We are the crop-protection service of a farming region and spray for growers whose land is too wet or steep for tractors.
We invite tenders for a battery-electric, eight-rotor agricultural spray drone, 120 a year.

1. It lifts a 100 kg payload. The tank holds at least 80 litres and can be filled from either end of the machine.
2. It flies for 6 minutes from a full-load start and lands with a fifth of its charge left.
3. It sprays at least 20 litres a minute, and does not drip once spraying stops.
4. It runs on two of the packs that our charging trailers hold: 68.4 V, 30 Ah, 136 x 260 x 324 mm, 13.8 kg each. One person changes them without tools.
5. Ready to fly, it stays within a circle of 5.0 m, the size of our landing mats.
6. Folded, it is at most 1.8 m across in any direction and 1.4 m high, to fit our trailers. One person folds it without tools.
7. Without packs and liquid it weighs at most 100 kg, so that four people can lift it.
8. It works outdoors among fertiliser and pesticide and is hosed down daily. The electronics bay meets IP67.
9. A stop switch on the handset cuts every rotor and the spraying, even if the flight computer has hung.
10. It senses obstacles and its height above the crop, and gives the pilot a view ahead.
11. District workshops replace arms, motors, pumps and electronic units with hand tools.
12. We look for a middle-priced machine. Price counts beside repair cost.
13. We expect a small maker with machining and sheet-metal work of its own, and suppliers for casting, forging, moulding, stamping, extrusion, tube work, printing, rubber, finishing and circuit boards. Composite parts may be bought from catalogues; we don't expect a lay-up shop.

The designer's answer:

**What 100 kg asks of each rotor**

I budget 99.2 kg for the machine with its packs, so it takes off at 199.2 kg.

- Hover thrust: 199.2 x 9.81 / 8 = 244 N a rotor.
- Full thrust: the 56-inch blades are rated at 59 kg a pair, or 579 N, 2.4 times hover.
- Energy: 2 x 30 Ah x 68.4 V = 4.10 kWh. Hover takes 24.7 kW, pumps and atomisers 1.7 kW. With a fifth held back, 0.8 x 4.10 / 26.4 = 0.124 h, or 7.5 minutes.

**Eight big discs on a 5 m mat**

| Choice | Option | At the brief's limits | Result |
|---|---|---|---|
| Rotors | Eight in one plane | Axes 1,422 mm apart need a 1,858 mm radius: 5.14 m over the tips | Too wide |
| | Four coaxial pairs | Up to 41 % more than the ideal 15.5 kW: under 6 minutes | No margin |
| | Eight arms, alternate motors hanging | 1,512 mm radius: 4.45 m | Chosen |
| Folding | Sideways, a quarter turn | Rotor axes end √(620² + 892²) = 1,086 mm out: over 2.17 m | Too wide |
| | Downward | 1.63 m | Chosen |
| Tank support | Inserts in its roof | The liquid pulls on plastic pockets | Rejected |
| | Bolts through to its floor | The floor sits on washers | Chosen |

Neighbouring axes are 1,157 mm apart, so the discs overlap by 265 mm. Their planes lie 122 mm above and below the arms, 244 mm apart.

Downward folding sets the arm height. The fold pin is 1,041 mm above the floor, the rotor 892 mm beyond it and the pod's nose 87 mm further, which leaves about 60 mm below a folded arm.

**A hub that carries moments**

Two 3 mm plates, 52 mm apart, hold eight arm roots. At the dowels a root sees 244 N x 1.247 m = 304 N m in hover. Over 55 mm between plate centres that is 5.5 kN a plate. Four 6 mm dowels, whose chamfers leave 2.4 mm of contact in the plate, bear on 58 mm²: 96 MPa. Full thrust raises this to about 228 MPa without help from friction under the M5 screws. Two dowels would then bear at about 455 MPa, beyond where 6061-T6 yields in bearing. Before release I must show that reaming in place makes all four share the load, or fit larger or more dowels. This joint needs a load test.

A bonded rim band closes the bay, and posts tie the plates together near it. Carbon plates would save about 1.8 kg together, but cutting them is outside this maker's trade.

**The folding joint**

The pin lies 35 mm below the arm's axis, so lift presses the upper faces of the sleeves together. At full thrust the moment is 579 x 0.892 = 516 N m. Over about 60 mm the pin carries 8.6 kN; at 7.9 mm diameter in double shear that is 88 MPa. Fork and tongue run out into their sleeves with a 14 mm radius. I estimate 230 MPa in the fork at full thrust, under half of the 503 MPa at which 7075-T6 yields. Its fatigue life isn't shown: that has to be worked out, and the fork is still to be tested.

An over-centre lever shuts the joint. Its M6 screw is set to 2 kN; acting 73 mm above the pin, that gives 146 N m against about 45 N m of arm weight. A spring catch locks the lever.

The bought carbon tube is 50 x 46 mm. Its weakest section is at the 5 mm drain hole underneath, 711 mm from the centre: 464 N m gives about 150 MPa at full thrust, before the hole's own stress concentration. The supplier must state the tube's strength with this hole; if it falls short, the wall must be thicker.

**Direct-drive motors**

There is no reducer. Hover is at 1,750 rpm. Ideal air power of 1.93 kW needs 10.5 N m; the 3.09 kW drawn from the bus could give no more than 16.9. With about 85 % of it reaching the shaft I estimate 14 N m, against 16 rated and 32 peak. The blades' full thrust would take 14 x 579 / 244 = 33 N m, so the motors stop a little short of it, at about 2.3 times hover. The thermal margin must be proved on a stand.

Two 6004 bearings hold the shaft in both directions, because hanging motors push where upright ones pull. Vanes in the bell move air through the motor, and the controller's fins stand in the propeller's airflow.

**Tank and spray**

The tank hangs on four M8 bolts in wells moulded through it. Each floor washer carries 980 / 4 = 245 N on about 420 mm² of flat seat, 0.6 MPa. A tube in each well keeps the bolt's pull off the plastic.

Two 12 L/min pumps feed four 6 L/min atomisers under the upright motors. The spray discs hang below a full tank's surface, so spring valves stop siphoning. Front and rear fillers serve either end.

**Pieces and processes**

| Pieces | Material | Process | What it asks of the shape |
|---|---|---|---|
| Plates, hatch, ribs | 6061-T6 | Laser; dowel holes reamed | Flat |
| Rim band, battery holders | 5052-H32 | Laser, bending; band welded | 2 mm sheet, bend radii |
| Arm roots, 960 a year | A356, T6 | Gravity die casting, machining | Draft, even walls, a core |
| Sleeves, latch levers, propeller hubs | 7075-T6 | Milling | Open slots, rounded corners |
| Motor mounts | 6061-T6 | Extrusion, machining | One constant section |
| Carriers, bells, posts | 6061-T6 | Turning; bell vanes milled | Round bodies |
| Joint pins, blade bushes | Stainless 420 | Turning, hardening | Simple diameters |
| Pod shells, 960 of each half | ASA | Injection moulding | 2.5 mm wall, 1.5° draft |
| Tank | HDPE | Rotational moulding | 4 mm wall, large radii |
| Leg tubes | 6061-T6 | Sawing, bending | One 30 mm diameter |
| Bus rings | Tinned copper | Laser | Flat |
| Gaskets | Closed-cell foam | Laser | 2 mm sheet |

Arm tubes, blades, stators, magnets, controllers, atomisers, pumps, radars, contactors and fuses are bought.

**Power, leads and hoses**

Full-load spraying draws 26,400 / 68.4 = 386 A, or 193 A a pack. Each pack has its own 350 A fuse, sensor and contactor. Two copper rings feed eight sockets, each with a 100 A fuse.

Leads and hoses run inside the arms. Folding about a pin 35 mm off their line takes 35 x π/2 = 55 mm of lead, stored as waves in the tube.

The handset's stop works an output of the radio, which drops the contactors without the flight controller.

**Assembly and service**

1. Fit saddles and posts to the lower plate, then the dressed rim band.
2. Push the roots in through the band's windows; screw and dowel them.
3. Fit the bus, electrical units and tank posts, then the upper plate.
4. Build and fit the landing gear. Slide the tank in between the legs, lift it and bolt it from below.
5. Bond and pin a fixed sleeve on each root. Build each arm aside, hinge it to its fixed sleeve and draw its leads through.
6. Seal the roots with slit bungs, plug in the arms, and close the hatch. Set in the packs and hang their doors.

Once propeller, hood and phase plug are off, a motor comes off by four screws reached through its bell. An arm comes off by two clipped pins once its leads and any hose are freed. Contactors, converters, battery fuses and pack sensors are unscrewed from below and leave by the hatch.

**Check against the brief**

| Need | Verdict |
|---|---|
| 1. Payload, tank | Thrust is enough for 100 kg, arm joints and motors to be tested; about 92 L estimated, to be measured; two fillers, met |
| 2. Six minutes | 7.5 calculated; to be tested |
| 3. Spray | 24 L/min rated; flow through the hoses and dripping to be tested |
| 4. Packs | Met: holder 142 x 266 mm inside for a pack of 136 x 260 mm; hinged door, spring plunger, latching plug |
| 5. Open size | Met: 4.45 m |
| 6. Folded size | Size met: 1.63 m across, 1.26 m high. Folding by one person missed: about 50 N at the pod and no tools, but an arm that slips can strike that person |
| 7. Lifting mass | Met on the 71.6 kg budget, and still at 85 kg |
| 8. IP67 | Bay shut but for 32 post screws, which must get bonded seals; to be tested. Resistance to fertiliser, pesticide and hosing not shown: ammonia can crack the brass outlet elbows and nuts, which must become stainless or plastic, and the open motors need a corrosion test |
| 9. Stop | Circuit laid out for it; to be tested |
| 10. Sensing | Obstacle and ground radars and a camera fitted; to be tested |
| 11. Repair | Arms and motors met as described, pumps met by four outside M5 screws each; taking the bay's units out through the hatch to be tried |
| 12. Price | Not costed; price and repair cost must be worked out before I can offer the machine |

**What I accept, and a damper still to add**

- The finished machine may come out about 13 kg over budget, partly because plates and roots are aluminium. The lifting limit still holds, but flight time shrinks to about 6.8 minutes, since hover power grows with mass to the power 1.5. Hover torque rises to about 15 N m, too near the 16 rated: unless the stand proves the margin, mass must come off or a larger motor go in.
- An arm must be lowered by hand, never dropped, and lashed for transport. Because one that slips can strike whoever unlatches it, each fold must get a damper before the design is released. The model still lacks these dampers. Their force, stroke and mountings have to be worked out: acting 60 mm from the fold pin, one would take 45 / 0.06 = 750 N, and it must clear latch, tank and legs through the whole fold.
- Blades and atomisers must be stowed before the arms fold.
- The tank's inserts sit in moulded pockets and scatter by up to 2.2 mm, so the units on them need 7.5 mm holes and large washers.
- The large sheets are brushed by hand before coating.

design.py (build123d, millimetres) builds the pieces and their assembly, and ends with product, the parts list, where each made piece names the folder of its shop programs. Its other words: bodies: what moves as one, the first standing still; joins: how the copies of a body hold; joints: a tree, each at 0 in the pose drawn; stops: copies that meet at the end of a range; loops: pins that close a linkage; cables: drawn only; order: each copy with the way it comes from, and how far; show: about six seconds of the product at work; limbs: a latch, tab or flap that bends as part of its piece; carries: the load of its use; yearly: how many are made in a year; spec: the ratings, loads, sizes and flows of such a product; drives: what moves each axis; tools: tool points with their payload; balances: it walks, flies, swims or balances; tolerances: datums, sizes and fits that matter, by piece. Part 1 of 5:

FILE: design.py
"""Eight-rotor spray drone. The nose is +y; heights are taken from the axis of the arms."""

import functools
import math

from build123d import *


# ---------------------------------------------------------------- layout
ARM_COUNT = 8
ARM_STEP = 360 / ARM_COUNT
ARM_ANGLES = [ARM_STEP / 2 + k * ARM_STEP for k in range(ARM_COUNT)]
UPRIGHT, HANGING = (1, 3, 5, 7), (0, 2, 4, 6)  # arms whose motor stands up, or hangs down
ARM_Z = 1076  # arms above the floor
HINGE_R = 612  # where the two sleeves of an arm meet
ROTOR_R = 1512
CLEAR = {3: 3.4, 4: 4.5, 5: 5.5, 6: 6.6, 8: 9}  # clearance holes, ISO 273 medium
PITCH = {3: 0.5, 4: 0.7, 5: 0.8, 6: 1, 8: 1.25}
LEAD_IN = 0.5

# ---------------------------------------------------------------- hub
BAY = 26  # half the height between the plates
PLATE_T = 3
DECK = BAY + PLATE_T
HUB_FLAT, HUB_CORNER = 314, 324  # centre to the rim: at nose, tail and sides, and at an arm
HUB_FACET, FACET_TURN = 328, 15  # two facets run from the arms to a point behind each ear
RIM_T, RIM_R, RIM_SEAM = 2, 16, 0.15  # the radius inside its bends, and the bond line round each plate
ARM_WINDOW = (62.6, 52.4, 4.5)  # width, height, corner; a bead of sealant shuts it round the root
EAR_APEX, EAR_ANGLE, EAR_TIP_R, EAR_BLEND = 383, 39, 13, 40  # antenna ears: where the flanks would meet, and their angle to the ear's axis
EAR_WALL, EAR_DRAFT, EAR_HEM = 2.5, 0.6, (60, 1.8)  # a flank runs out on its facet: how far from the point, and how far its foot stands out
EAR_ROOT, EAR_RISE = 327, 22  # an ear is open below, and from there its skirt rises at that angle
EAR_SCREW_AT, EAR_FLANGE = (21, 20), (28, 14)  # screws from inside the rim, and the corner of the flange that they hold: along a facet, up
AERIAL_R, WHIP_L = 359, 158
COAX_GROMMET, COAX_GROMMET_AT = (6, 2.5, 9, 1.5), (13, 6)  # behind each ear: hole, bore, outside, lip; along the facet, up
RIM_POSTS, RIM_POST_D, RIM_POST_THREAD = [(303, -68), (303, 68)], 8, 11
HATCH_SIZE, HATCH_T, HATCH_LAP = (472, 428), 2, 20
GASKET_T, GASKET_SEATED = 2, 1.4  # a spacer or a recess leaves the foam squeezed by 30 %
HATCH_SPACER = (9, 4.3, GASKET_SEATED)
BONDED_T, BONDED_SEALS = 1, {4: (7, 4.5), 6: (11, 6.7), 8: (14, 8.7)}  # one on every screw that opens into the bay: outside, bore
HATCH_SCREWS = [(sx * x, sy * y) for x, y in ((190, 118), (75, 198)) for sx in (1, -1) for sy in (1, -1)] + [(227, 0), (-227, 0)]
CLINCH_HOLE = 5.4  # for a self-clinching nut M4
DOME_Y, DOME_D, DOME_TOP_D, DOME_H, DOME_WALL = 123, 120, 107, 94, 2
PEDESTAL_H, PEDESTAL_NECK, PEDESTAL_SCREW_R, SCANNER_SCREW_X = 26, 96, 41, 22
O_RING_BORE, O_RING_CORD, O_RING_GROOVE = 105, 2, (2.8, 1.5)  # under the pedestal; width and depth of its groove
WINDOW_SIZE, WINDOW_PLAY = (52, 26), 0.6  # what passes through the rim, of a battery socket or the camera
SOCKET_FLANGE, SOCKET_SCREW_Y, SOCKET_DEPTH, PLUG_END = (80, 38), 33, 26, 30
CAMERA_SIZE, CAMERA_MIDDLE, CAMERA_SCREW_Y, CAMERA_DEPTH = (104, 38), (54, 44), 43, 28
FLANGE_THICK, FLANGE_RIM, FLANGE_THREAD = 9, 2, 6.5  # a gasket in each flange goes round the window and both screws, whose threads are blind
LAMP_D, LAMP_DEPTH, LAMP_NUT_T = 10, 14, 3  # M10 x 1
# the inside of the hub
BUS_T, CARRIER_T = 2, 5
BUS_POST, BOARD_POST, CLINCH_PRESS = (4, 7.1, 8, 5.5), (3, 4.2, 12, 5), 0.06  # blind self-clinching standoffs: thread, hole, length, depth of the thread
PLUS_RING, MINUS_RING, CARRIER_RIM = (116, 138), (144, 166), 3
ARM_PAD_X, ARM_PAD_Y = (172, 192), (-10, 30)  # an arm's fuse bridges the minus ring, from the plus ring to this pad
OUTLET_R, OUTLET_PINS, OUTLET_L, OUTLET_H, PIN_D = 169, 16, 30, 14, 6
ARM_FUSE_SIZE, ARM_FUSE_AT, FUSE_STUDS = (70, 18, 26), (155, 21), 51  # every bolted terminal of the power path lies under the hatch
PLUS_R, MINUS_R = sum(PLUS_RING) / 2, sum(MINUS_RING) / 2
BUS_SCREWS = [(MINUS_R, ARM_STEP * k) for k in range(ARM_COUNT)] + [(PLUS_R, 90 * k) for k in range(4)]  # radius, angle
BUS_FEEDS = [(r, angle + turn) for r, angle in ((MINUS_R, 52), (PLUS_R, 308)) for turn in (0, 180)]  # each pack has its own on each ring
FEED_W, FEED_H = 20, 18
SPRAY_FUSE_SIZE, SPRAY_FUSE_AT = (18, 40, 20), (PLUS_R, 42)
BOARD_T, BOARD_CORNER, BOARD_LIFT = 1.6, 3, BOARD_POST[2] - PLATE_T
BOARD_X, BOARD_SPAN, BOARD_Y = (-58, 58), (-43, 35), -54
BOARD_HOLES = [(x, y) for x in (-53, 53) for y in (-38, 30)]
PORT_H = 6  # latching plugs stand upright on the boards
INLET_PORTS, PILOT_PORT = {"Payload": (46, 0), "Flight": (-46, 0)}, (0, -2)
PAYLOAD_PORTS = {"Front kit": (-38, 28), "Dome radar": (-16, 28), "Camera": (1, 28), "Fan": (15, 28), "Rear kit": (38, 28)}
FLIGHT_PORTS = {"Left loop": (-34, -37), "Left contactor": (-19, -37), "Precharge": (-4, -37), "Right contactor": (19, -37), "Right loop": (34, -37), "Radio": (47, -22)}
SPRAY_BOARD_SIZE, SPRAY_BOARD_AT, SPRAY_BOARD_HOLES = (72, 52), (36, 61), [(x, y) for x in (-32, 32) for y in (-22, 22)]
SPRAY_INLET, SPRAY_PILOT_PORT, PUMP_PORTS, ATOMISER_PORTS = (0, -18), (0, 21), [(31, 7), (-31, 7)], [(x, 7) for x in (7, -7, -20, 20)]
PILOT_Y, PILOT_SIZE, RADIO_AT, RADIO_SIZE = 8, (78, 48, 24), (-39, 58), (70, 42, 18)
FAN_Y, FAN_PITCH, FAN_T, FAN_LIFT = 225, 50, 15, 10  # the bay is sealed: the fan carries its heat to the two plates
BAY_UNITS = {"Main contactor": [(245, 315), (245, 135)], "Converter": [(245, 45), (245, 225)], "Precharge contactor": [(225, 270)],
             "Battery fuse": [(198, 0), (198, 180)], "Pack sensor": [(190, 45), (190, 225)]}  # radius, angle
UNIT_SIZES = {"Main contactor": (75, 40), "Converter": (46, 24), "Precharge contactor": (40, 32)}  # length, height
UNIT_SCREW_Y, UNIT_FOOT = 38, 7  # screwed from under the hub, so that each unit comes out by the hatch
FUSE_SIZE, SENSOR_SIZE, SENSOR_STUDS, BLOCK_SCREW_Y = (32, 76, 28), (32, 64, 24), 36, 27
SHELF_X = -55  # a contactor's terminals stand on a shelf of the sensor's size, toward the hatch
RIB_AT, RIB_L, RIB_TAB_Y, RIB_TAB_W, RIB_NOTCH = 295, 172, 50, 16, (26, 7)  # over each leg saddle, from root to root
KIT_SOCKETS, KIT_D, KIT_L, KIT_BARREL, KIT_OUT = [(-88, 20), (88, 20)], 20, 18, (22, 13), (28, 29)  # M20 x 1; the plug's outlet lies that far along and down
BREATHER_AT, BREATHER_D, BREATHER_L = (0, -268), 12, 10  # M12 x 1.5
PANEL_PLAY, PANEL_NUT_T, CONTACT_PRESS = 0.5, 3, 0.04
GROMMET_HOLE, GROMMET_BORE, GROMMET_D, GROMMET_PANEL, GROMMET_LIP = 20, 15, 25, 3, 2

# ---------------------------------------------------------------- arm root and folding joint
TUBE_D, TUBE_BORE = 50, 46
ROOT_START, ROOT_FLARE, ROOT_ROUND = 230, 335, 435  # radii along the arm
ROOT_W, ROOT_H, ROOT_D, ROOT_WALL = 62, 50, 49.7, 3.5
ROOT_PAD_END, ROOT_RIB_END, ROOT_RIB_Z = 320, 317, 15
ROOT_ROWS, ROOT_SCREW_Y, ROOT_TIP_SCREW = (243, 265, 287), 22, (309, 0)
ROOT_TOP_SCREWS = [(x, y) for x in ROOT_ROWS for y in (-ROOT_SCREW_Y, 0, ROOT_SCREW_Y)] + [ROOT_TIP_SCREW]
ROOT_LOW_SCREWS = [(x, y) for x in ROOT_ROWS for y in (-ROOT_SCREW_Y, ROOT_SCREW_Y)]
ROOT_PINS, ROOT_PIN = [(x, y) for x in (254, 276) for y in (-ROOT_SCREW_Y, ROOT_SCREW_Y)], (6, 12)  # four dowels in each plate take the arm's moment as shear
ROOT_PORT_X, ROOT_PORT_D = 278, 14  # hose or drain through the underside, behind the bung that shuts the bay
BUNG_X, BUNG_T, BUNG_OVER, BUNG_SLIT = 231, 10, 0.8, 0.2  # its rim is squeezed by that much all round, which shuts the slits on the leads
LEAD_Y, SIGNAL_Z, SPRAY_LEAD_Z, COAX_AT, SPRAY_LEAD_AT = 6, 9, 4.7, (11, 11), (-11, 11)  # where the leads lie in an arm, and in its bung
POWER_D, PHASE_D, SPRAY_LEAD_D, BATTERY_LEAD_D, BAR_T, SIGNAL_D, COAX_D, ARM_HOSE_D, MAIN_HOSE_D = 6.5, 5, 5, 9, 6, 3.5, 2.5, 8, 12
SLEEVE_D, SLEEVE_BORE, SLEEVE_THROAT = 55, 50.3, 43  # a glue line of 0.15 on the tube
FIXED_L, FIXED_SEAT, MOVING_L, MOVING_SEAT = 77, 8, 82, 22
FOLD_AT, LEVER_AT, LINK_AT, KNEE_AT = (8, -35), (32, 38), (-8, 38.5), (-75, 35.25)  # along the arm, up; shut, the knee lies 4 under the line of the two pins, past dead centre
FOLD_PIN_D, LATCH_PIN_D, TRUNNION_D, PIN_PLAY = 8, 6, 10, 0.1  # the play outlasts hardening; the shut latch takes it up
TONGUE_W, FORK_W, GUIDE_W, ANCHOR_W, ANCHOR_GAP, LUG_W = 20, 38, 16, 24, 9, 13.6
TONGUE_END, HEEL_Z, LAND_X, ROD_PLAY = 16, -53, 20, 1.5  # the hanging sleeve lies with a flat land against the tongue's heel, and the latch's screw stays free
RUN_OUT = 14  # the radius by which fork and tongue, which carry the lift, run out into their sleeves
LUG_R, RIB_R, SIDE_PLAY = 8, 4.5, 0.2
KEY_PIN, KEY_HOLE, KEY_X = (4, 6), 4.1, 50  # flush pins, set in with the glue, clock and retain each tube
LEVER_W, LEVER_TIP, LEVER_TOP, LEVER_UNDER, LEVER_EDGE = 30, -112, 53, 48.5, 44
LEVER_HEAD_X, LEVER_HEAD_W = 8, 34
ROD_D, ROD_L, ROD_GAP, KNEE_FLATS = 6, 75, 13, 7  # an M6 screw, turned in its trunnion and locked by a nut, sets the latch without steps
ROD_NUT_L = 18  # it stands out of the open lever, where a spanner reaches it
CATCH_T, CATCH_R, CATCH_TIP, CATCH_LEAD, CATCH_LIFT = 0.8, 4, (5, 2), (40, 7), 4  # a leaf on the lever snaps over the trunnion's tip
CATCH_HOLE, CATCH_SHIFT = 7.5, (0.4, 0.9)  # the hole takes the tip with the lever slack or bowed by the latch's pull: outward, up
CATCH_SCREWS = [(x, LEVER_UNDER) for x in (-60, -52)]
FOLD_ANGLE, FOLD_SPRING = 89, 0.05  # the hanging rotors stay clear of the legs; the joint springs a little as the latch passes dead centre
ARM_AERIAL_R, ARM_AERIALS = 711, (4, 7)
BAND_X, BAND_W, BAND_WOUND = -175, 20, 56  # it ties the stowed blades to their arm, and flies wound up beside the pod

# ---------------------------------------------------------------- pod, motor and propeller; from the rotor's axis, as on an upright arm
POD_PLAN = [(-135, 56), (-76, 56), (-42, 78), (36, 78), (74, 45)]
POD_NOSE, POD_WALL, POD_DRAFT = 87, 2.5, 1.5
POD_KEEL, POD_DECK, POD_BOX_X, POD_BOX_TOP = -40, 48, -76, 70
TRAY_ACROSS, TRAY_ALONG = [(26, POD_KEEL), (33, -34), (36, -25), (84, -1)], [(-138, 5), (-122, POD_KEEL), (71, POD_KEEL), (93, -5)]  # the facets of the shells
HOOD_ACROSS, HOOD_ALONG = [(64, POD_DECK), (84, 28)], [(74, POD_DECK), (94, 28)]
BOX_ACROSS, BOX_ALONG = [(47, POD_BOX_TOP), (47.5, 64), (51, 64), (61, 50)], [(POD_BOX_X - 3, 66), (POD_BOX_X - 7, POD_BOX_TOP), (-128, POD_BOX_TOP), (-142, 56)]
POD_HOSE_X, TRAY_SLEEVE_D, DRAIN_AT, DRAIN_D = 56, 8.6, (-60, 18), 4
HOOD_MOUTH, HOOD_SCREWS, NOSE_SCREW_X, NOSE_PILOT = 143, [(-106.5, -39), (-106.5, 39)], 79.5, 16  # the hood lifts off over the motor
FIN_WINDOW, FIN_COUNT, FIN_PITCH = (34, 62), 12, 5  # the speed controller's fins stand in the downwash, flush with the hood
# the inside of the pod
MOUNT_X, MOUNT_D, MOUNT_BORE, TABLE_Z, TABLE_T, TABLE_W = (-112, 34), 56, 50.1, 34, 8, 60
CLAMP_SCREW_X, CLAMP_SCREW_Y, CLAMP_EAR, CLAMP_SLIT = (-95, -40, 15), 35, (-9, 11), 3
TUBE_END, MOUNT_PIN_X = 30, -68
ESC_SCREWS, ESC_X, ESC_SIZE, ESC_TOP = [(-70, -22), (-70, 22)], -106.5, (45, 90), 58
PHASE_PLUG, PHASE_PLUG_IN, PHASE_Z = (18, 22, 7.6), 6, 41
MOTOR_SCREWS = [(x, y) for x in (-24, 24) for y in (-24, 24)]
FLANGE_D, FLANGE_T, STEM_D, STEM_TOP = 84, 6, 48, 88
PILOT_D, PILOT_H, PILOT_PLAY = 52, 2, 0.1  # the carrier centres in its mount
SHAFT_D, BEARING_D, BEARING_W = 20, 42, 12  # 6004 2RS C3
SHAFT_PRESS, BEARING_PLAY = 0.01, 0.02  # the inner rings turn and are pressed; the outer ones slide in, with retaining compound
BEARING_Z = (41, STEM_TOP - BEARING_W)
CIRCLIP_D, CIRCLIP_T = 19, 1.2  # DIN 471 20 x 1.2
SHAFT_FLANGE_D, SPIGOT_D, SPIGOT_PLAY, SPIGOT_TOP = 46, 12, 0.04, 110
STATOR_D, STATOR_Z, STATOR_H, AIR_GAP, STATOR_WINDOW = 126, 56, 30, 0.6, (27.5, 40.5)
BELL_D, BELL_BORE, BELL_Z, BELL_TOP, BELL_WEB = 140, 137, 52, 104, 3
VANE_COUNT, VANE_T, VANE_H, VANE_R, VENT_D, VENT_R, KEY_WAY_D = 12, 2.5, 6, (41, 64), 14, 55, 11  # the bell is a fan: it draws air up through the stator
BLADE_Z, BLADE_PIVOT, BLADE_BOSS, WASHER_T = 122, 49, (44, 14), 0.5
BUSH_D, BUSH_PLAY, BUSH_SEAT, BUSH_HEAD = 12, 0.03, 2, 4  # the blade hangs on a bush
DISC_SPRING, DISC_FITTED = (25, 12.2, 0.7), 1.2  # DIN 2093 C, 1.6 high when free: its travel takes up the thickness of plate, washers and blade
HUB_BAR_W, HUB_BLOCK_L, HUB_PLATE_T, HUB_WINDOW = 38, 48, 5, (14, 11)
HUB_PLATE_HOLES, HUB_PLATE_HOLE_D, BLADE_CUFF = [(-27, 0), (27, 0)], 6, ((20.5, 34), 37, 14)  # the cuff round a blade's root: from, to; width, thickness
HUB_GAP = BLADE_BOSS[1] + 2 * WASHER_T
HUB_SCREWS = [(x, y) for x in (-12.5, 12.5) for y in (-12.5, 12.5)]
BLADE_ROWS = [  # along the blade, leading edge, trailing edge, thickness, pitch angle
    (10, 17, -17, 11, 0), (26, 19, -20, 11.6, 2), (50, 21, -31, 13, 10), (85, 24, -51, 13, 18), (125, 26, -64, 12, 20), (200, 25, -60, 10, 18),
    (300, 22, -54, 8.5, 14), (400, 18, -49, 7, 11), (500, 13, -45, 5.5, 9), (585, 6, -44, 4.5, 8), (632, -4, -44, 3.5, 7), (662, -16, -44, 2.5, 6.5)]
# the atomisers of the spray kit, under the upright pods
CLEVIS_L, CLEVIS_W, CLEVIS_BASE, CLEVIS_PIN_Z, STALK_BOLT_HOLE = 38, 46, 8, -87, 8.1
SHOE_D, SHOE_FACE, SHOE_PLAY = 25, 17.5, 1  # stalk and shoes slide in with that play, which the spacer then takes up
STALK_SPACER, STALK_SPACER_HOLE, STALK_WASHER = (14, 8.2, 8), 14.2, (16, 8.4, 1.6)
STALK_SPRING, STALK_SPRING_FITTED = (20, 8.2, 0.8), 1  # 1.4 high when free; a pair lies outside the clevis, under the nut
CLEVIS_SCREWS, CLEVIS_SLEEVE_D, STALK_WALL = [(0, 0), (14, 0)], 12, 2
STALK_Z, ATOMISER_D, ATOMISER_TOP, ATOMISER_END, DISC_D = (-63, -248), 56, -218, -362, 72
BARB_Y, BARB_Z = 37, (-310, -292)

# ---------------------------------------------------------------- landing gear and battery holders
LEG_D, LEG_Y, LEG_TOP, LEG_BEND, LEG_SPLAY = 30, 232, -56, 100, 8
LEG_WALLS = {"Leg hoop": 2, "Skid": 3, "Rung": 1.5, "Brace": 1.5}
FOOT_D, FOOT_L, FOOT_Y, FOOT_END = 56, 58, 452, 6
SKID_X, SKID_Z = 460, FOOT_D / 2 - ARM_Z
RUNG_UP, HOLDER_UP, BRACE_Y = 339, 784, 158  # up the leg from the skid
TEE_D, TEE_BORE, TEE_L, TEE_REACH, TEE_SEAT, TEE_EAR, TEE_SLIT = 36, 30.1, 50, 48, 17, 31, 2
TEE_SCREWS, TEE_HEAD_D, TEE_HEAD_Y = [(24.5, -20.5), (24.5, 20.5)], 8, 6
SADDLE_X, SADDLE_L, SADDLE_W, SADDLE_SCREW_Y, SADDLE_GAP = 198, 58, 28, 22, 2
SHEET_T, SHEET_R = 2, 2
HOLDER_H, HOLDER_BACK, HOLDER_FRONT, HOLDER_SIDE, HOLDER_FLANGE, HOLDER_END = 170, -24, 120, 133, 155, 252
HOLDER_RIVET_Y, HOLDER_RIVET_Z, RIVET_HOLE = 146, 62, 4.1
FLOOR_LIP, FLOOR_RIVET = (25, 95, 24), (60, 16)  # from, to, height; place of its rivet
BATTERY_SIZE, BATTERY_X = (136, 260, 324), 49
PAD_SIZE, PAD_Y = (50, 20, 6), 100  # foam, squeezed by a quarter between battery and holder
# the door swings on a hinge behind one edge, and a spring plunger locks the other
DOOR_HALF, DOOR_RIVET_Y, DOOR_LIP, DOOR_OPEN = 157, 150, (100, 13), 93  # the lip enters the pack and holds it down
HINGE_L, HINGE_LEAF, KNUCKLE_D, KNUCKLE_COUNT, HINGE_RIVET_Z = 150, 18, 7, 5, 40
KEEPER_LEG, KEEPER_PLAY, LOCK_X, LOCK_D, LOCK_HOLE, LOCK_SHANK, LOCK_STROKE = 24, 0.5, 105, 6, 6.6, 8.3, 5
COLLAR_D, COLLAR_T = 42, 8

# ---------------------------------------------------------------- spray kit
TANK_WALL, TANK_TOP, TANK_EDGE = 4, -147, 16
TANK_BLEND, TANK_LIP = 5, 7  # the radius where a feature grows out of the belly, and that of its own edges
TANK_POOL = 0.11  # the wall comes out that much thicker in its tight corners and round a pin
TANK_ROWS = [(TANK_TOP, 277, 280), (-305, 275, 278), (-452, 231, 234), (-521, 61, 64)]  # height, half width, half length
SPOUT_TOP = TANK_TOP - 5  # behind the head it lies above the liquid, so that the belly's air leaves by the fillers
SPOUT_ROWS, SPOUT_EDGE, SPOUT_BACK = [(SPOUT_TOP, 62, 372), (-452, 61, 360)], 10, 200  # height, half width, front
SPOUT_UNDER, SPOUT_SLOPE = (235, -440), 13
FILLER_AT, FILLER_LEAN, FILLER_CAP_D, FILLER_NECK_L = (380, -119), 16, 130, 25  # the middle of a filler's shoulder: along the tank, height; it leans outward
HEAD_W, HEAD_CORNER, HEAD_DEEP, HEAD_BLEND = 148, 54, 48, 3
HEAD_FOOT = (-310, 47, 290, 332, 20)  # where the head has run out into its spout: height, half width, back, front, corner
SUMP_Z, SUMP_PAD, PAD_DRAFT, PAD_CORNER = -525, (284, 144), 3, 10  # the pad carries the sump's neck and both filters
SIDE_RIB, SIDE_RIB_AT = (80, 120), (270, -380)  # it stiffens the middle of each side
NECK_D, NECK_PITCH, NECK_RUN_OUT, SUMP_NECK_L = 116, 5, 1, 32  # a neck's thread runs down to its flange, further than its cap goes
MOUTH_D, NECK_BORE, NECK_FLANGE = 89, 100, (122, 3)  # each neck is spin-welded into a hole, and has its coarse thread outside
CAP_WALL, CAP_DEPTH, CAP_RIBS, SEAL_T, SEATED = 3, 24, 20, 4, 2.8  # a hand squeezes the foam seal by 30 %
FILLER_FLUTE, FILLER_CROWN = (16, 2), 4  # round, depth; rise
CAP_MOUTH = 3  # a filler cap's mouth is plain that deep
SUMP_CAP_D, SUMP_HEAD, SUMP_FLUTE, THREAD_RELIEF = 130, 4, (12, 2.5, 22), 8  # flutes: round, depth, length
OUTLET_X, OUTLET_HOLE, OUTLET_D, OUTLET_STUD, OUTLET_NUT_T = 22, 16.5, 16, 8, 2.8  # M16 x 1.5
# the tank hangs under four posts, on bolts that pass through wells moulded from its roof to its floor: the floor carries the liquid
HANGERS, HANGER_D, HANGER_THREAD = [(x, y) for x in (-170, 170) for y in (-100, 100)], 14, 20
WELL_D, WELL_WAIST, WELL_SEAT_D, WELL_SEAT_Z, WELL_DRAFT = 28, 22, 60, -425, 2
WELL_WASHER, WELL_SPIGOT, WELL_TUBE, TANK_BOLT_L = (48, 4), (27, 12), (12, 1.5), 300  # the tube takes the bolt's pull off the plastic
LEVEL_AT, LEVEL_HOLE, LEVEL_H = (-65, -205), 20, 40
INSERT_D, INSERT_L, INSERT_THREAD, PLASTIC_PRESS = 10, 12, 10, 0.08  # flush, in blind pockets of the wall
BASE_HOLE, BASE_WASHER, BASE_T = 7.5, (15, 5.3, 1.2), 3  # bases of the units on the tank: wide holes under large washers take up the scatter of its moulding
BASE_ROOM = BASE_WASHER[0] + 3
SPARE_INSERTS = [(s * x, z) for s in (-1, 1) for x, z in ((195, -196), (124, -196), (124, -277))] + [(x, z) for x in (133, 185) for z in (-362, -436)]
RECESS_R, RECESS_DEPTH = 300, 5  # in each side, for the batteries' terminal blocks
PUMP_AT, PUMP_PAD, PUMP_SCREWS = (-172, 269, -390), (100, 92), [(x, y) for x in (-30, 30) for y in (-24, 24)]
RADAR_Z, RADAR_SCREWS = -365, [(x, y) for x in (-40, 40) for y in (-22, 22)]
FILTER_X, FILTER_SCREW_Y = 118, 38
METER_SIZE, METER_SCREW_X, METER_INLET_X, METER_PORT_Z, METER_OUTLET_R = (90, 46), 88, (-55, -25), 24, 105
VALVE_D, VALVE_L, VALVE_SEAT = 14, 34, 10  # the atomisers hang below the liquid: these valves keep it from siphoning
GROUND_RADAR_Y, GROUND_RADAR_Z, GROUND_RADAR_SCREW_X, GROUND_PAD = -300, -442, 26, (92, 64)  # on a level pad under the rear spout
GROOVE_X, GROOVE_W, GROOVE_L, GROOVE_BACK, GROOVE_TOP = 90, 24, 100, 218, -290  # stiffening grooves beside the spouts

CUT, KEEP = Mode.SUBTRACT, Mode.INTERSECT
STANDING = (Align.CENTER, Align.CENTER, Align.MIN)


# ================================================================ features
def polar(r, angle):
    return r * math.cos(math.radians(angle)), r * math.sin(math.radians(angle))


def turned_by(points, angle):
    c, s = polar(1, angle)
    return [(x * c - y * s, x * s + y * c) for x, y in points]


def outline(corners, plane=Plane.XY):
    """A sketch through corners (u, v), or (u, v, radius) where one is rounded."""
    with BuildSketch() as sketch:
        points = [c[:2] for c in corners]
        area = sum(a[0] * b[1] - a[1] * b[0] for a, b in zip(points, points[1:] + points[:1]))
        Polygon(*(points if area > 0 else points[::-1]), align=None)
        for u, v, radius in (c for c in corners if len(c) == 3 and c[2]):
            fillet(sketch.vertices().sort_by_distance((u, v, 0))[0], radius)
    return plane * sketch.sketch


def both_sides(half):
    """Corners on one side of the first axis, followed by their mirror images."""
    return half + [(c[0], -c[1], *c[2:]) for c in half[::-1]]


def left_and_right(half):
    return half + [(-c[0], *c[1:]) for c in half[::-1]]


def spin(corners, mode=Mode.ADD):
    """A body of revolution about z, from corners (radius, z)."""
    revolve(outline(corners, Plane.XZ), Axis.Z, mode=mode)


def rod(d, start, end, mode=Mode.ADD):
    way = Vector(end) - Vector(start)
    with Locations(Plane(start, z_dir=way)):
        Cylinder(d / 2, way.length, align=STANDING, mode=mode)


def posts(d, places, z0, z1, mode=Mode.ADD):
    with Locations(*[(x, y, min(z0, z1)) for x, y in places]):
        Cylinder(d / 2, abs(z1 - z0), align=STANDING, mode=mode)


def block(xs, ys, zs, mode=Mode.ADD):
    with Locations((min(xs), min(ys), min(zs))):
        Box(*(abs(b - a) for a, b in (xs, ys, zs)), align=Align.MIN, mode=mode)


def across(width):
    return -width / 2, width / 2


def discs(d, places, mode=CUT):
    with Locations(*places):
        Circle(d / 2, mode=mode)


def slab(length, width, radius, z0, z1, at=(0, 0), mode=Mode.ADD):
    """An upright prism with rounded corners."""
    with BuildSketch() as sketch:
        RectangleRounded(length, width, radius)
    extrude(Pos(*at, z0) * sketch.sketch, z1 - z0, mode=mode)


CENTRE = [(0, 0)]
OVER = Rot(180, 0, 0)


# ================================================================ hub
def hub_outline(inset=0.0):
    with BuildSketch() as sketch:
        RegularPolygon(HUB_CORNER - inset, ARM_COUNT, major_radius=False)
        for reach, turn in ((HUB_FLAT, 0), (HUB_FACET, ARM_STEP - FACET_TURN), (HUB_FACET, ARM_STEP + FACET_TURN)):
            Rectangle(2 * (reach - inset), 2 * (reach - inset), rotation=turn, mode=KEEP)
        fillet(sketch.vertices(), RIM_R + RIM_T - inset)
    return sketch.sketch


def round_the_hub(points, first=ARM_STEP / 2):
    return [p for k in range(ARM_COUNT) for p in turned_by(points, first + k * ARM_STEP)]


SADDLES = [(x, y) for x in (-SADDLE_X, SADDLE_X) for y in (-LEG_Y, LEG_Y)]
SADDLE_SCREWS = [(x, y + s * SADDLE_SCREW_Y) for x, y in SADDLES for s in (-1, 1)]
UNIT_FEET, BLOCK_FEET = ([(0, y) for y in across(2 * half)] for half in (UNIT_SCREW_Y, BLOCK_SCREW_Y))
UNIT_SCREWS = [p for name, places in BAY_UNITS.items() for r, a in places for p in turned_by([(r, y) for _, y in (UNIT_FEET if name in UNIT_SIZES else BLOCK_FEET)], a)]
PLUS_SIDE = [-1 if k in HANGING else 1 for k in range(ARM_COUNT)]  # of each arm's fuse and red lead
FAN_SCREWS = [(s * FAN_PITCH / 2, FAN_Y + s * FAN_PITCH / 2) for s in (-1, 1)]
BOARD_POSTS = [(x, BOARD_Y + y) for x, y in BOARD_HOLES] + [(SPRAY_BOARD_AT[0] + x, SPRAY_BOARD_AT[1] + y) for x, y in SPRAY_BOARD_HOLES]
BUS_POSTS = [polar(*s) for s in BUS_SCREWS]
PLATE_PINS = round_the_hub(ROOT_PINS)


def make_lower_plate():
    with BuildPart() as plate:
        with BuildSketch():
            add(hub_outline(RIM_T + RIM_SEAM))
            discs(CLEAR[5], round_the_hub(ROOT_LOW_SCREWS))
            discs(CLEAR[4], round_the_hub(RIM_POSTS, 0))
            discs(CLEAR[6], SADDLE_SCREWS)
            discs(CLEAR[8], HANGERS)
            discs(ROOT_PIN[0], PLATE_PINS)
            discs(ROOT_PORT_D, round_the_hub([(ROOT_PORT_X, 0)]))
            discs(KIT_D + PANEL_PLAY, KIT_SOCKETS)
            discs(BREATHER_D + PANEL_PLAY, [BREATHER_AT])
            discs(CLEAR[4], UNIT_SCREWS + FAN_SCREWS)
            discs(BOARD_POST[1], BOARD_POSTS)
            discs(BUS_POST[1], BUS_POSTS)
            with PolarLocations(RIB_AT + PLATE_T / 2, 4, ARM_STEP), Locations((0, -RIB_TAB_Y), (0, RIB_TAB_Y)):
                Rectangle(PLATE_T + 0.2, RIB_TAB_W + 0.2, mode=CUT)
        extrude(amount=PLATE_T)
    return plate.part


def make_upper_plate():
    with BuildPart() as plate:
        with BuildSketch():
            add(hub_outline(RIM_T + RIM_SEAM))
            SlotOverall(*(size - 2 * HATCH_LAP for size in HATCH_SIZE), mode=CUT)
            discs(CLEAR[5], round_the_hub(ROOT_TOP_SCREWS))
            discs(CLEAR[4], round_the_hub(RIM_POSTS, 0))
            discs(CLINCH_HOLE, HATCH_SCREWS)
            discs(ROOT_PIN[0], PLATE_PINS)
        extrude(amount=PLATE_T)
    return plate.part


def make_corner_rib():
    """It stands between the plates and hands a leg's thrust to two roots. An antenna's lead passes over it."""
    with BuildPart() as rib:
        with BuildSketch():
            Rectangle(RIB_L, 2 * BAY)
            with Locations(*[(x, -BAY) for x in across(2 * RIB_TAB_Y)]):
                Rectangle(RIB_TAB_W, 2 * PLATE_T)
            with Locations((0, BAY)):
                RectangleRounded(RIB_NOTCH[0], 2 * RIB_NOTCH[1], 4, mode=CUT)
        extrude(amount=PLATE_T)
    return rib.part


PEDESTAL_SCREWS = [polar(PEDESTAL_SCREW_R, 90 + 120 * k) for k in range(3)]


def make_hatch():
    with BuildPart() as hatch:
        with BuildSketch():
            SlotOverall(*HATCH_SIZE)
            discs(CLEAR[4], HATCH_SCREWS)
            with Locations((0, DOME_Y)):
                discs(CLEAR[4], PEDESTAL_SCREWS)
                Circle(10, mode=CUT)  # the radar's plug passes
        extrude(amount=HATCH_T)
    return hatch.part


def make_hatch_gasket():
    with BuildPart() as gasket:
        with BuildSketch():
            SlotOverall(*HATCH_SIZE)
            SlotOverall(*(size - 2 * HATCH_LAP for size in HATCH_SIZE), mode=CUT)
            discs(HATCH_SPACER[0], HATCH_SCREWS)
        extrude(amount=GASKET_T)
    return gasket.part


EAR_ANGLES, SIDE_ANGLES, NOSE_ANGLE, TAIL_ANGLE = (45, 135, 225, 315), (0, 180), 90, 270
FACING_OUT = Location(Plane.YZ)
RIM_FACE = Pos(HUB_FLAT, 0, 0) * FACING_OUT  # the middle of a flat; z points out of it


def on_facet(along, up=0.0):
    """On the rim behind the ear that points along x, so far to the left of its point; z points out of the rim."""
    return Rot(0, 0, math.copysign(FACET_TURN, along)) * Pos(HUB_FACET, along - math.copysign(HUB_FACET * math.tan(math.radians(FACET_TURN)), along), up) * FACING_OUT


EAR_SCREWS, COAX_SEAT = [on_facet(along, EAR_SCREW_AT[1]) for along in across(2 * EAR_SCREW_AT[0])], on_facet(*COAX_GROMMET_AT)
EAR_SLOPE = math.tan(math.radians(EAR_DRAFT))
RIM_FITTINGS = [(angle, SOCKET_SCREW_Y) for angle in SIDE_ANGLES] + [(NOSE_ANGLE, CAMERA_SCREW_Y)]
RIM_WINDOWS = [(ARM_WINDOW, [Rot(0, 0, angle) * Pos(HUB_CORNER, 0, 0) * FACING_OUT for angle in ARM_ANGLES]),
               ((*(size + WINDOW_PLAY for size in WINDOW_SIZE), 2), [Rot(0, 0, angle) * RIM_FACE for angle, _ in RIM_FITTINGS])]
RIM_HOLES = [(CLEAR[3], [Rot(0, 0, angle) * RIM_FACE * Pos(y, 0) for angle, half in RIM_FITTINGS for y in across(2 * half)]), (LAMP_D + PANEL_PLAY, [Rot(0, 0, TAIL_ANGLE) * RIM_FACE]),
             (COAX_GROMMET[0], [Rot(0, 0, angle) * COAX_SEAT for angle in EAR_ANGLES]), (CLEAR[3], [Rot(0, 0, angle) * screw for angle in EAR_ANGLES for screw in EAR_SCREWS])]


def make_rim_band():
    """One strip round both plates, welded shut behind an ear."""
    with BuildPart() as band:
        with BuildSketch():
            add(hub_outline())
            add(hub_outline(RIM_T), mode=CUT)
        extrude(amount=DECK, both=True)
        for size, places in RIM_WINDOWS:
            with BuildSketch(*map(Plane, places)):
                RectangleRounded(*size)
            extrude(amount=-RIM_T, mode=CUT)
        for d, places in RIM_HOLES:
            with Locations(*places):
                Cylinder(d / 2, 3 * RIM_T, mode=CUT)
    return band.part


def ear_outline(inset):
    apex, back = EAR_APEX - inset / math.sin(math.radians(EAR_ANGLE)), EAR_ROOT - 10
    half = (apex - back) * math.tan(math.radians(EAR_ANGLE))
    return outline([(back, -half), (apex, 0, EAR_TIP_R - inset), (back, half)])


def drafted(plan, top=DECK):
    """A plan drawn up from an ear's foot."""
    with BuildPart() as body:
        extrude(Plane.XY.offset(-DECK) * plan, top + DECK, taper=EAR_DRAFT)
    return body.part


def rim_point(along, out, deep=10):
    """The rim's corner behind an ear, so far along both facets, and grown by out."""
    ends = both_sides([tuple((on_facet(along) * Pos(0, 0, z)).position)[:2] for z in (-deep, out)])
    return outline([*ends[:2], ((HUB_FACET + out) / math.cos(math.radians(FACET_TURN)), 0, RIM_R + RIM_T + out), *ends[2:]])


def ear_outside():
    flanks, hems = ear_outline(0), rim_point(*EAR_HEM)
    with BuildSketch() as plan:
        add([flanks, hems])
        fillet([plan.vertices().sort_by_distance((EAR_ROOT, y, 0))[0] for y in across(2 * (EAR_APEX - EAR_ROOT) * math.tan(math.radians(EAR_ANGLE)))], EAR_BLEND)
    return drafted(plan.sketch)


def ear_clearance():
    """What an ear leaves free: the rim, with a bed of sealant that thickens downward, and the room under its skirt."""
    reach, rim = EAR_APEX - EAR_ROOT, drafted(rim_point(EAR_HEM[0] + 8, 2 * DECK * EAR_SLOPE, 30))
    with BuildPart() as clearance:
        extrude(outline([(EAR_ROOT, -DECK), (EAR_APEX, -DECK), (EAR_APEX, reach * math.tan(math.radians(EAR_RISE)) - DECK)], Plane.XZ), EAR_HEM[0], both=True)
        add(rim)
    return clearance.part


def ear_moulding():
    flange = OVER * drafted(rim_point(EAR_FLANGE[0], EAR_WALL + (DECK - EAR_SCREW_AT[1]) * EAR_SLOPE), -EAR_FLANGE[1])
    outside, hollow, clearance = ear_outside(), drafted(ear_outline(EAR_WALL), BAY), ear_clearance()
    with BuildPart() as room:
        add(hollow)
        add(flange, mode=CUT)
    with BuildPart() as ear:
        add(outside)
        add([room.part, clearance], mode=CUT)
    return ear.part


def make_antenna_ear():
    """A hood whose flanks run out into the rim; it points along x."""
    moulding = ear_moulding()
    with BuildPart() as ear:
        add(moulding)
        with Locations(*EAR_SCREWS):
            Cylinder(CLEAR[3] / 2, 2 * EAR_WALL, align=STANDING, mode=CUT)
        posts(CLEAR[6], [(AERIAL_R, 0)], BAY, DECK, CUT)
    return ear.part


def make_rim_post():
    """It stands on z = 0 between the plates, and is tapped at both ends."""
    with BuildPart() as post:
        posts(RIM_POST_D, CENTRE, 0, 2 * BAY)
        posts(4, CENTRE, 0, RIM_POST_THREAD, CUT)
        posts(4, CENTRE, 2 * BAY - RIM_POST_THREAD, 2 * BAY, CUT)
    return post.part

SOCKET_SCREWS, CAMERA_SCREWS = ([(x, 0) for x in across(2 * half)] for half in (SOCKET_SCREW_Y, CAMERA_SCREW_Y))


def socket_recess():
    with BuildSketch() as recess:
        RectangleRounded(*(size - 2 * FLANGE_RIM for size in SOCKET_FLANGE), 3)
    return recess.sketch


def camera_recess():
    with BuildSketch() as recess:
        SlotOverall(*(size - 2 * FLANGE_RIM for size in CAMERA_SIZE))
    return recess.sketch


def window_gasket(recess, screws):
    with BuildPart() as gasket:
        with BuildSketch():
            add(recess)
            RectangleRounded(*WINDOW_SIZE, 2, mode=CUT)
            discs(CLEAR[3], screws)
        extrude(amount=GASKET_T)
    return gasket.part


def make_socket_gasket():
    return window_gasket(socket_recess(), SOCKET_SCREWS)


def make_camera_gasket():
    return window_gasket(camera_recess(), CAMERA_SCREWS)


def make_pedestal():
    neck, seat = PEDESTAL_NECK / 2, DOME_D / 2 - DOME_WALL - 0.4
    groove = make_ring(O_RING_BORE + 2 * O_RING_GROOVE[0], O_RING_BORE, O_RING_GROOVE[1])
    with BuildPart() as pedestal:
        spin([(neck - 2.5, 0), (DOME_D / 2, 0), (DOME_D / 2, 4), (neck, 9, 5), (neck, PEDESTAL_H - 3), (DOME_D / 2, PEDESTAL_H - 2), (DOME_D / 2, PEDESTAL_H),
              (seat, PEDESTAL_H), (seat - 0.28, PEDESTAL_H + 4), (8, PEDESTAL_H + 4), (8, PEDESTAL_H + 1), (neck - 2.5, PEDESTAL_H + 1)])
        add(groove, mode=CUT)
        posts(11, PEDESTAL_SCREWS, 0, PEDESTAL_H + 1)
        posts(2.8, PEDESTAL_SCREWS, 0, 14, CUT)
        posts(CLEAR[4], [(x, 0) for x in across(2 * SCANNER_SCREW_X)], 0, 2 * PEDESTAL_H, CUT)
    return pedestal.part


def make_dome():
    r0, r1, w = DOME_D / 2, DOME_TOP_D / 2, DOME_WALL
    with BuildPart() as dome:
        spin([(r0, 0), (r1, DOME_H, 9), (0, DOME_H), (0, DOME_H - w), (r1 - w + 0.14, DOME_H - w, 9 - w), (r0 - w, 0)])
    return dome.part


OUTLET_PINS_X, FUSE_PINS_X = ([middle + x for x in across(span)] for middle, span in ((OUTLET_R, OUTLET_PINS), (ARM_FUSE_AT[0], FUSE_STUDS)))
PAD_PINS = [(OUTLET_PINS_X[1], 0), (FUSE_PINS_X[1], ARM_FUSE_AT[1])]


def at_each_arm(points):
    """Places at every arm, with y toward its fuse."""
    return [p for side, angle in zip(PLUS_SIDE, ARM_ANGLES) for p in turned_by([(x, side * y) for x, y in points], angle)]


BUS_PINS = at_each_arm([(OUTLET_PINS_X[0], 0), (FUSE_PINS_X[0], ARM_FUSE_AT[1]), *PAD_PINS]) + [polar(*at) for at in (*BUS_FEEDS, SPRAY_FUSE_AT)]


def bus_holes(inner, outer):
    for d, places in ((PIN_D + 0.3, BUS_PINS), (CLEAR[4], BUS_POSTS)):
        discs(d, [at for at in places if inner < math.hypot(*at) < outer])


def make_bus_ring(ring):
    with BuildPart() as bus:
        with BuildSketch():
            Circle(ring[1])
            Circle(ring[0], mode=CUT)
            bus_holes(*ring)
        extrude(amount=BUS_T)
    return bus.part


def make_minus_ring():
    return make_bus_ring(MINUS_RING)


def make_plus_ring():
    return make_bus_ring(PLUS_RING)


def make_arm_pad():
    with BuildPart() as pad:
        with BuildSketch():
            add(outline([(x, y, 2) for x, way in zip(ARM_PAD_X, (1, -1)) for y in ARM_PAD_Y[::way]]))
            discs(PIN_D + 0.3, PAD_PINS)
        extrude(amount=BUS_T)
    return pad.part


def make_bus_carrier():
    lobe, (near, far) = ARM_PAD_X[1] + CARRIER_RIM, (y + rim for y, rim in zip(ARM_PAD_Y, across(2 * CARRIER_RIM)))
    with BuildPart() as carrier:
        with BuildSketch() as flat:
            Circle(MINUS_RING[1] + CARRIER_RIM)
            for side, angle in zip(PLUS_SIDE, ARM_ANGLES):
                add(outline(turned_by([(MINUS_R, side * near), (lobe, side * near), (lobe, side * far), (MINUS_R, side * far)], angle)))
            fillet([v for v in flat.vertices() if abs(v.Y) > 1], CARRIER_RIM)
            Circle(PLUS_RING[0] - CARRIER_RIM, mode=CUT)
            bus_holes(0, lobe)
        extrude(amount=CARRIER_T)
    return carrier.part


def bare_board(xs, ys, holes):
    with BuildPart() as board:
        slab(xs[1] - xs[0], ys[1] - ys[0], BOARD_CORNER, 0, BOARD_T, (sum(xs) / 2, sum(ys) / 2))
        posts(3.2, holes, 0, BOARD_T, CUT)
    return board.part


def make_board():
    return bare_board(BOARD_X, BOARD_SPAN, BOARD_HOLES)


def make_spray_board():
    return bare_board(*map(across, SPRAY_BOARD_SIZE), SPRAY_BOARD_HOLES)


# ================================================================ arm root and folding joint
def root_section(x, blend, wall=0.0):
    """Across the root at x: a drafted rectangle at blend 0, a circle at 1."""
    w, h, r, corner = ROOT_W / 2 - wall, ROOT_H / 2 - wall, ROOT_D / 2 - wall, 7 - wall
    top = w - h * math.tan(math.radians(2))
    square = [(w, 0), ((w + top) / 2, (h - corner) / 2), (top, h - corner), (top - 0.3 * corner, h - 0.3 * corner), (top - corner, h)]
    quarter = [tuple(s + blend * (c - s) for s, c in zip(point, polar(r, angle))) for point, angle in zip(square, (0, 16, 32, 45, 58))]
    upper = quarter + [(0, h + blend * (r - h))] + [(-y, z) for y, z in quarter[::-1]]
    points = [Vector(x, y, z) for y, z in upper + [(y, -z) for y, z in upper[-2::-1]]]
    spans = [points[k:k + 3] for k in range(0, len(points) - 1, 2)]
    return Face(Wire([Edge.make_line(a, c) if (b - a).cross(c - a).length < 1e-6 else Edge.make_three_point_arc(a, b, c) for a, b, c in spans]))


def root_body(wall=0.0, past=0.0):
    steps = [(0, 0), (0.25, 0.16), (0.5, 0.5), (0.75, 0.84), (1, 1)]  # share of the flare's length, and of the change of section
    sections = [root_section(ROOT_FLARE + s * (ROOT_ROUND - ROOT_FLARE), blend, wall) for s, blend in steps]
    with BuildPart() as body:
        loft(sections)
        extrude(sections[0], ROOT_FLARE - ROOT_START + past, dir=(-1, 0, 0))
        extrude(sections[-1], HINGE_R - FIXED_SEAT - ROOT_ROUND + past, dir=(1, 0, 0))
    return body.part


def root_outside(stock=0.0):
    """With the pads that the plates bear on; stock is what the mill takes off them."""
    with BuildPart() as body:
        add(root_body())
        for side in (-1, 1):
            slab(ROOT_PAD_END - ROOT_START - 2, 2 * ROOT_SCREW_Y + 9, 3, *sorted((side * (BAY - 4), side * (BAY + stock))), at=((ROOT_START + ROOT_PAD_END) / 2, 0))
        extrude(outline(both_sides([(ROOT_START + 0.6, DECK), (HINGE_R, DECK)]) + [(ROOT_START, 0)], Plane.XZ), ROOT_W, both=True, mode=KEEP)  # draft on the inner end
    return body.part


def root_mouth():
    """The root's inner end, with ribs for the screws' threads."""
    rib, roof, side, edge = ROOT_RIB_Z, ROOT_H / 2 - ROOT_WALL, ROOT_SCREW_Y + 3, ROOT_SCREW_Y - 5
    ribbed = [(5, rib), (5, roof), (edge, roof), (edge, rib), (side, rib), (side, -rib), (edge, -rib), (edge, -roof)]
    return outline(left_and_right([(y, z, 2) for y, z in ribbed]))


def root_core(past=1.0):
    with BuildPart() as core:
        add(root_body(ROOT_WALL, past))
        block((ROOT_START - past, ROOT_RIB_END), across(ROOT_W), across(ROOT_H), CUT)
        extrude(Plane.YZ.offset(ROOT_START - past) * root_mouth(), ROOT_RIB_END - ROOT_START + past)
    return core.part


ROOT_KEY_X = HINGE_R - KEY_X


def make_arm_root():
    with BuildPart() as root:
        add(root_outside())
        add(root_core(), mode=CUT)
        posts(5, ROOT_TOP_SCREWS, 0, BAY, CUT)
        posts(5, ROOT_LOW_SCREWS, 0, -BAY, CUT)
        posts(ROOT_PIN[0], ROOT_PINS, -BAY, BAY, CUT)
        posts(ROOT_PORT_D, [(ROOT_PORT_X, 0)], 0, -BAY, CUT)
        cross_hole(KEY_HOLE, (ROOT_KEY_X, 0))
    return root.part


def make_root_bung():
    """A slit runs to each hole: it is put round the leads in the bay, after their plugs have passed the root, and pushed home."""
    holes = [(POWER_D, (-LEAD_Y, 0), 180), (POWER_D, (LEAD_Y, 0), 0), (SIGNAL_D, (0, SIGNAL_Z), 90), (COAX_D, COAX_AT, 90), (SPRAY_LEAD_D, SPRAY_LEAD_AT, 90)]
    with BuildPart() as bung:
        with BuildSketch():
            add(root_mouth())
            offset(amount=BUNG_OVER)
            for d, at, way in holes:
                with Locations(Location(at, way)):
                    Circle(d / 2, mode=CUT)
                    Rectangle(ROOT_W, BUNG_SLIT, align=(Align.MIN, Align.CENTER), mode=CUT)
        extrude(amount=BUNG_T)
    return bung.part


def ribbed_ring(*ribs):
    """The sleeve's section, with ribs (width, reach up or down) blended into it."""
    with BuildSketch() as section:
        Circle(SLEEVE_D / 2)
        for width, reach in ribs:
            with Locations((0, reach / 2)):
                Rectangle(width, abs(reach))
        fillet([v for v in section.vertices() if abs(math.hypot(v.X, v.Y) - SLEEVE_D / 2) < 0.01 and abs(v.Y) > 1], RIB_R)
    return Plane.YZ * section.sketch


def side_cut(corners, mode=KEEP):
    extrude(outline(corners, Plane.XZ), SLEEVE_D, both=True, mode=mode)


def cross_hole(d, at, reach=SLEEVE_D):
    rod(d, (at[0], -reach, at[1]), (at[0], reach, at[1]), CUT)


def link_swing():
    """How far the latch's screw turns while its arm folds."""
    lever_pin = Vector(FOLD_AT) + (Vector(LEVER_AT) - Vector(FOLD_AT)).rotate(Axis.Z, -FOLD_ANGLE)
    link, lever, span = math.dist(LINK_AT, KNEE_AT), math.dist(LEVER_AT, KNEE_AT), lever_pin - Vector(LINK_AT)
    opened = math.acos((link**2 + span.length**2 - lever**2) / (2 * link * span.length)) + math.atan2(span.Y, span.X)
    return round(180 + LINK_SLOPE - math.degrees(opened), 1)


LINK_SLOPE = math.degrees(math.atan2(LINK_AT[1] - KNEE_AT[1], LINK_AT[0] - KNEE_AT[0]))
LINK_SWING = link_swing()


def guide_top(x):
    """The guide's height, under the latch's screw of a hanging arm."""
    rise = math.radians(180 + LINK_SLOPE - LINK_SWING)
    return LINK_AT[1] + (x - LINK_AT[0]) * math.tan(rise) - ROD_D / 2 / math.cos(rise) - ROD_PLAY


def heel(z):
    """A place on the tongue's end, whose face lies flat on the land of the hanging sleeve."""
    fold = math.radians(FOLD_ANGLE)
    return FOLD_AT[0] + (-FOLD_AT[1] - SLEEVE_D / 2) / math.sin(fold) + (FOLD_AT[1] - z) / math.tan(fold), z


def run_out(rib, x, end):
    """A sleeve from the joint's face to its end, with a rib under it that runs out into the round from x."""
    r = SLEEVE_D / 2
    with BuildPart() as body:
        revolve(outline([(0, 0), (0, SLEEVE_D), (x, SLEEVE_D), (x, r, RUN_OUT), (end, r), (end, 0)]), Axis.X)
        extrude(ribbed_ring(rib), end, mode=KEEP)
    return body.part


SKIN = SLEEVE_D / 2 + 1  # just outside the round of the sleeves
ANCHOR_BACK, ANCHOR_TOP = LINK_AT[0] - LUG_R, LINK_AT[1] + LUG_R
ANCHOR_SLOT = both_sides([(ANCHOR_BACK - 1, ANCHOR_GAP / 2), (ANCHOR_GAP / 2, ANCHOR_GAP / 2, ANCHOR_GAP / 2 - 0.1)])
ANCHOR_RIB, TONGUE_RIB = (ANCHOR_W, ANCHOR_TOP), (TONGUE_W, HEEL_Z)
FIXED_SIDE = [(-FIXED_L, SKIN), (ANCHOR_BACK, SKIN), (ANCHOR_BACK, ANCHOR_TOP, LUG_R - 0.1), (0, ANCHOR_TOP, LUG_R - 0.1), (0, SKIN + 2, RIB_R - 0.2), *((x, guide_top(x)) for x in (TONGUE_END - 2, TONGUE_END)),
              (TONGUE_END, 0), heel(0), (*heel(HEEL_Z), 1), (FOLD_AT[0], HEEL_Z, 8), (ANCHOR_BACK - RUN_OUT / 2, -SKIN - 2), (-FIXED_L, -SKIN - 2)]


def make_fixed_sleeve():
    ribbed = run_out(TONGUE_RIB, ANCHOR_BACK, -FIXED_L)
    with BuildPart() as sleeve:
        add(ribbed)
        extrude(ribbed_ring(ANCHOR_RIB), ANCHOR_BACK)
        block((0, TONGUE_END), across(GUIDE_W), (0, ANCHOR_TOP))  # the guide on top takes the twist
        block((0, TONGUE_END), across(TONGUE_W), (HEEL_Z, 0))  # the tongue below carries the pin
        side_cut(FIXED_SIDE)
        extrude(outline(ANCHOR_SLOT, Plane.XY.offset(SKIN)), ANCHOR_TOP, mode=CUT)
        rod(SLEEVE_THROAT, (-FIXED_L, 0, 0), (TONGUE_END, 0, 0), CUT)
        rod(SLEEVE_BORE, (-FIXED_L, 0, 0), (-FIXED_SEAT, 0, 0), CUT)
        chamfer(sleeve.faces().sort_by(Axis.X)[0].inner_wires()[0].edges(), LEAD_IN)
        cross_hole(FOLD_PIN_D, FOLD_AT)
        cross_hole(TRUNNION_D, LINK_AT)
        cross_hole(KEY_HOLE, (-KEY_X, 0))
    return sleeve.part


LUG_X, LUG_TOP = (LEVER_AT[0] - LUG_R, LEVER_AT[0] + LUG_R), LEVER_AT[1] + LUG_R
FORK_L, FORK_LOW, FORK_GAP = TONGUE_END + 1, FOLD_AT[1] - LUG_R + 0.3, TONGUE_W + SIDE_PLAY
FORK_SLOT = both_sides([(-1, FORK_GAP / 2), (LAND_X, FORK_GAP / 2, RIB_R)])
MOVING_SIDE = [(0, SKIN), (LUG_X[0], SKIN), *((x, LUG_TOP, LUG_R - 0.1) for x in LUG_X), (LUG_X[1], SKIN), (MOVING_L, SKIN), (MOVING_L, -SKIN), (FORK_L + RUN_OUT / 2, -SKIN),
               (FORK_L - 2, FORK_LOW, LUG_R), (0, FORK_LOW, LUG_R)]


def make_moving_sleeve():
    forked = run_out((FORK_W, FORK_LOW), FORK_L, MOVING_L)
    with BuildPart() as sleeve:
        add(forked)
        extrude(Pos(LUG_X[0], 0, 0) * ribbed_ring((LUG_W, LUG_TOP)), 2 * LUG_R)
        side_cut(MOVING_SIDE)
        extrude(outline(FORK_SLOT), FORK_LOW, mode=CUT)
        block((0, FORK_L + RUN_OUT), across(FORK_GAP), (FORK_LOW, -SLEEVE_D / 2), CUT)  # the land, between the ears
        block((0, FORK_L), across(GUIDE_W + SIDE_PLAY), (0, LUG_TOP), CUT)
        rod(SLEEVE_THROAT, (0, 0, 0), (MOVING_L, 0, 0), CUT)
        rod(SLEEVE_BORE, (MOVING_SEAT, 0, 0), (MOVING_L, 0, 0), CUT)
        chamfer(sleeve.faces().sort_by(Axis.X)[-1].inner_wires()[0].edges(), LEAD_IN)
        cross_hole(FOLD_PIN_D, FOLD_AT)
        cross_hole(LATCH_PIN_D, LEVER_AT)
        cross_hole(KEY_HOLE, (KEY_X, 0))
    return sleeve.part


LEVER_EYE, KNEE_R, LEVER_END = 6.5, 8.5, LEVER_AT[0] + 7  # shut, the knee lies on the fixed sleeve
KNEE_EYE = [(KNEE_AT[0] + s * KNEE_R, z, r) for s in (-1, 1) for z, r in ((LEVER_EDGE, RIB_R), (KNEE_AT[1] - KNEE_R, KNEE_R - 0.1))[::-s]]
LEVER_SIDE = [(LEVER_TIP, LEVER_TOP), (LEVER_TIP, LEVER_UNDER - 1), *KNEE_EYE, (LEVER_HEAD_X, LEVER_EDGE, RIB_R), (LEVER_HEAD_X + 7, LEVER_AT[1] - LEVER_EYE, 5),
              (LEVER_END, LEVER_AT[1] - LEVER_EYE, 7), (LEVER_END, LEVER_TOP, 1)]
LEVER_PLAN = both_sides([(LEVER_TIP, 7, 3), (KNEE_AT[0] - 10, LEVER_W / 2), (LEVER_HEAD_X, LEVER_W / 2), (LEVER_HEAD_X, LEVER_HEAD_W / 2), (LEVER_END, LEVER_HEAD_W / 2)])
ROD_ROOM, ANCHOR_ROOM, LUG_ROOM = ROD_GAP / 2, ANCHOR_W / 2 + 0.4, LUG_W / 2 + SIDE_PLAY  # half widths of the lever's channel
CATCH_ROOT = CATCH_SCREWS[1][0] + 4
LEVER_CHANNEL = both_sides([(LEVER_TIP - 1, ROD_ROOM), (CATCH_ROOT, ROD_ROOM), (CATCH_ROOT, ANCHOR_ROOM, RIB_R), (LEVER_AT[0] - 14, ANCHOR_ROOM, RIB_R), (LEVER_AT[0] - 14, LUG_ROOM), (LEVER_END + 1, LUG_ROOM)])
CATCH_THREAD = 6


def make_latch_lever():
    with BuildPart() as lever:
        extrude(outline(LEVER_SIDE, Plane.XZ), LEVER_HEAD_W / 2, both=True)
        extrude(outline(LEVER_PLAN), LEVER_TOP, mode=KEEP)
        extrude(outline(LEVER_CHANNEL), LEVER_UNDER, mode=CUT)
        cross_hole(TRUNNION_D, KNEE_AT)
        cross_hole(LATCH_PIN_D, LEVER_AT)
        for x, z in CATCH_SCREWS:
            rod(3, (x, LEVER_W / 2, z), (x, LEVER_W / 2 - CATCH_THREAD, z), CUT)
    return lever.part


CATCH_FOOT = LINK_AT[1] - 5  # its lead-in is bent off under that height
CATCH_AT = (LINK_AT[0] + CATCH_SHIFT[0], LINK_AT[1] + CATCH_SHIFT[1])
CATCH_PAD = (LINK_AT[0] - 7, LINK_AT[0] + 7)
CATCH_SIDE = [(CATCH_SCREWS[0][0] - 4, LEVER_TOP, 2), (CATCH_SCREWS[0][0] - 4, LEVER_EDGE, 2), (CATCH_PAD[0], LEVER_EDGE, 3), (CATCH_PAD[0], CATCH_FOOT), (CATCH_PAD[1], CATCH_FOOT), (CATCH_PAD[1], LEVER_TOP, 2)]
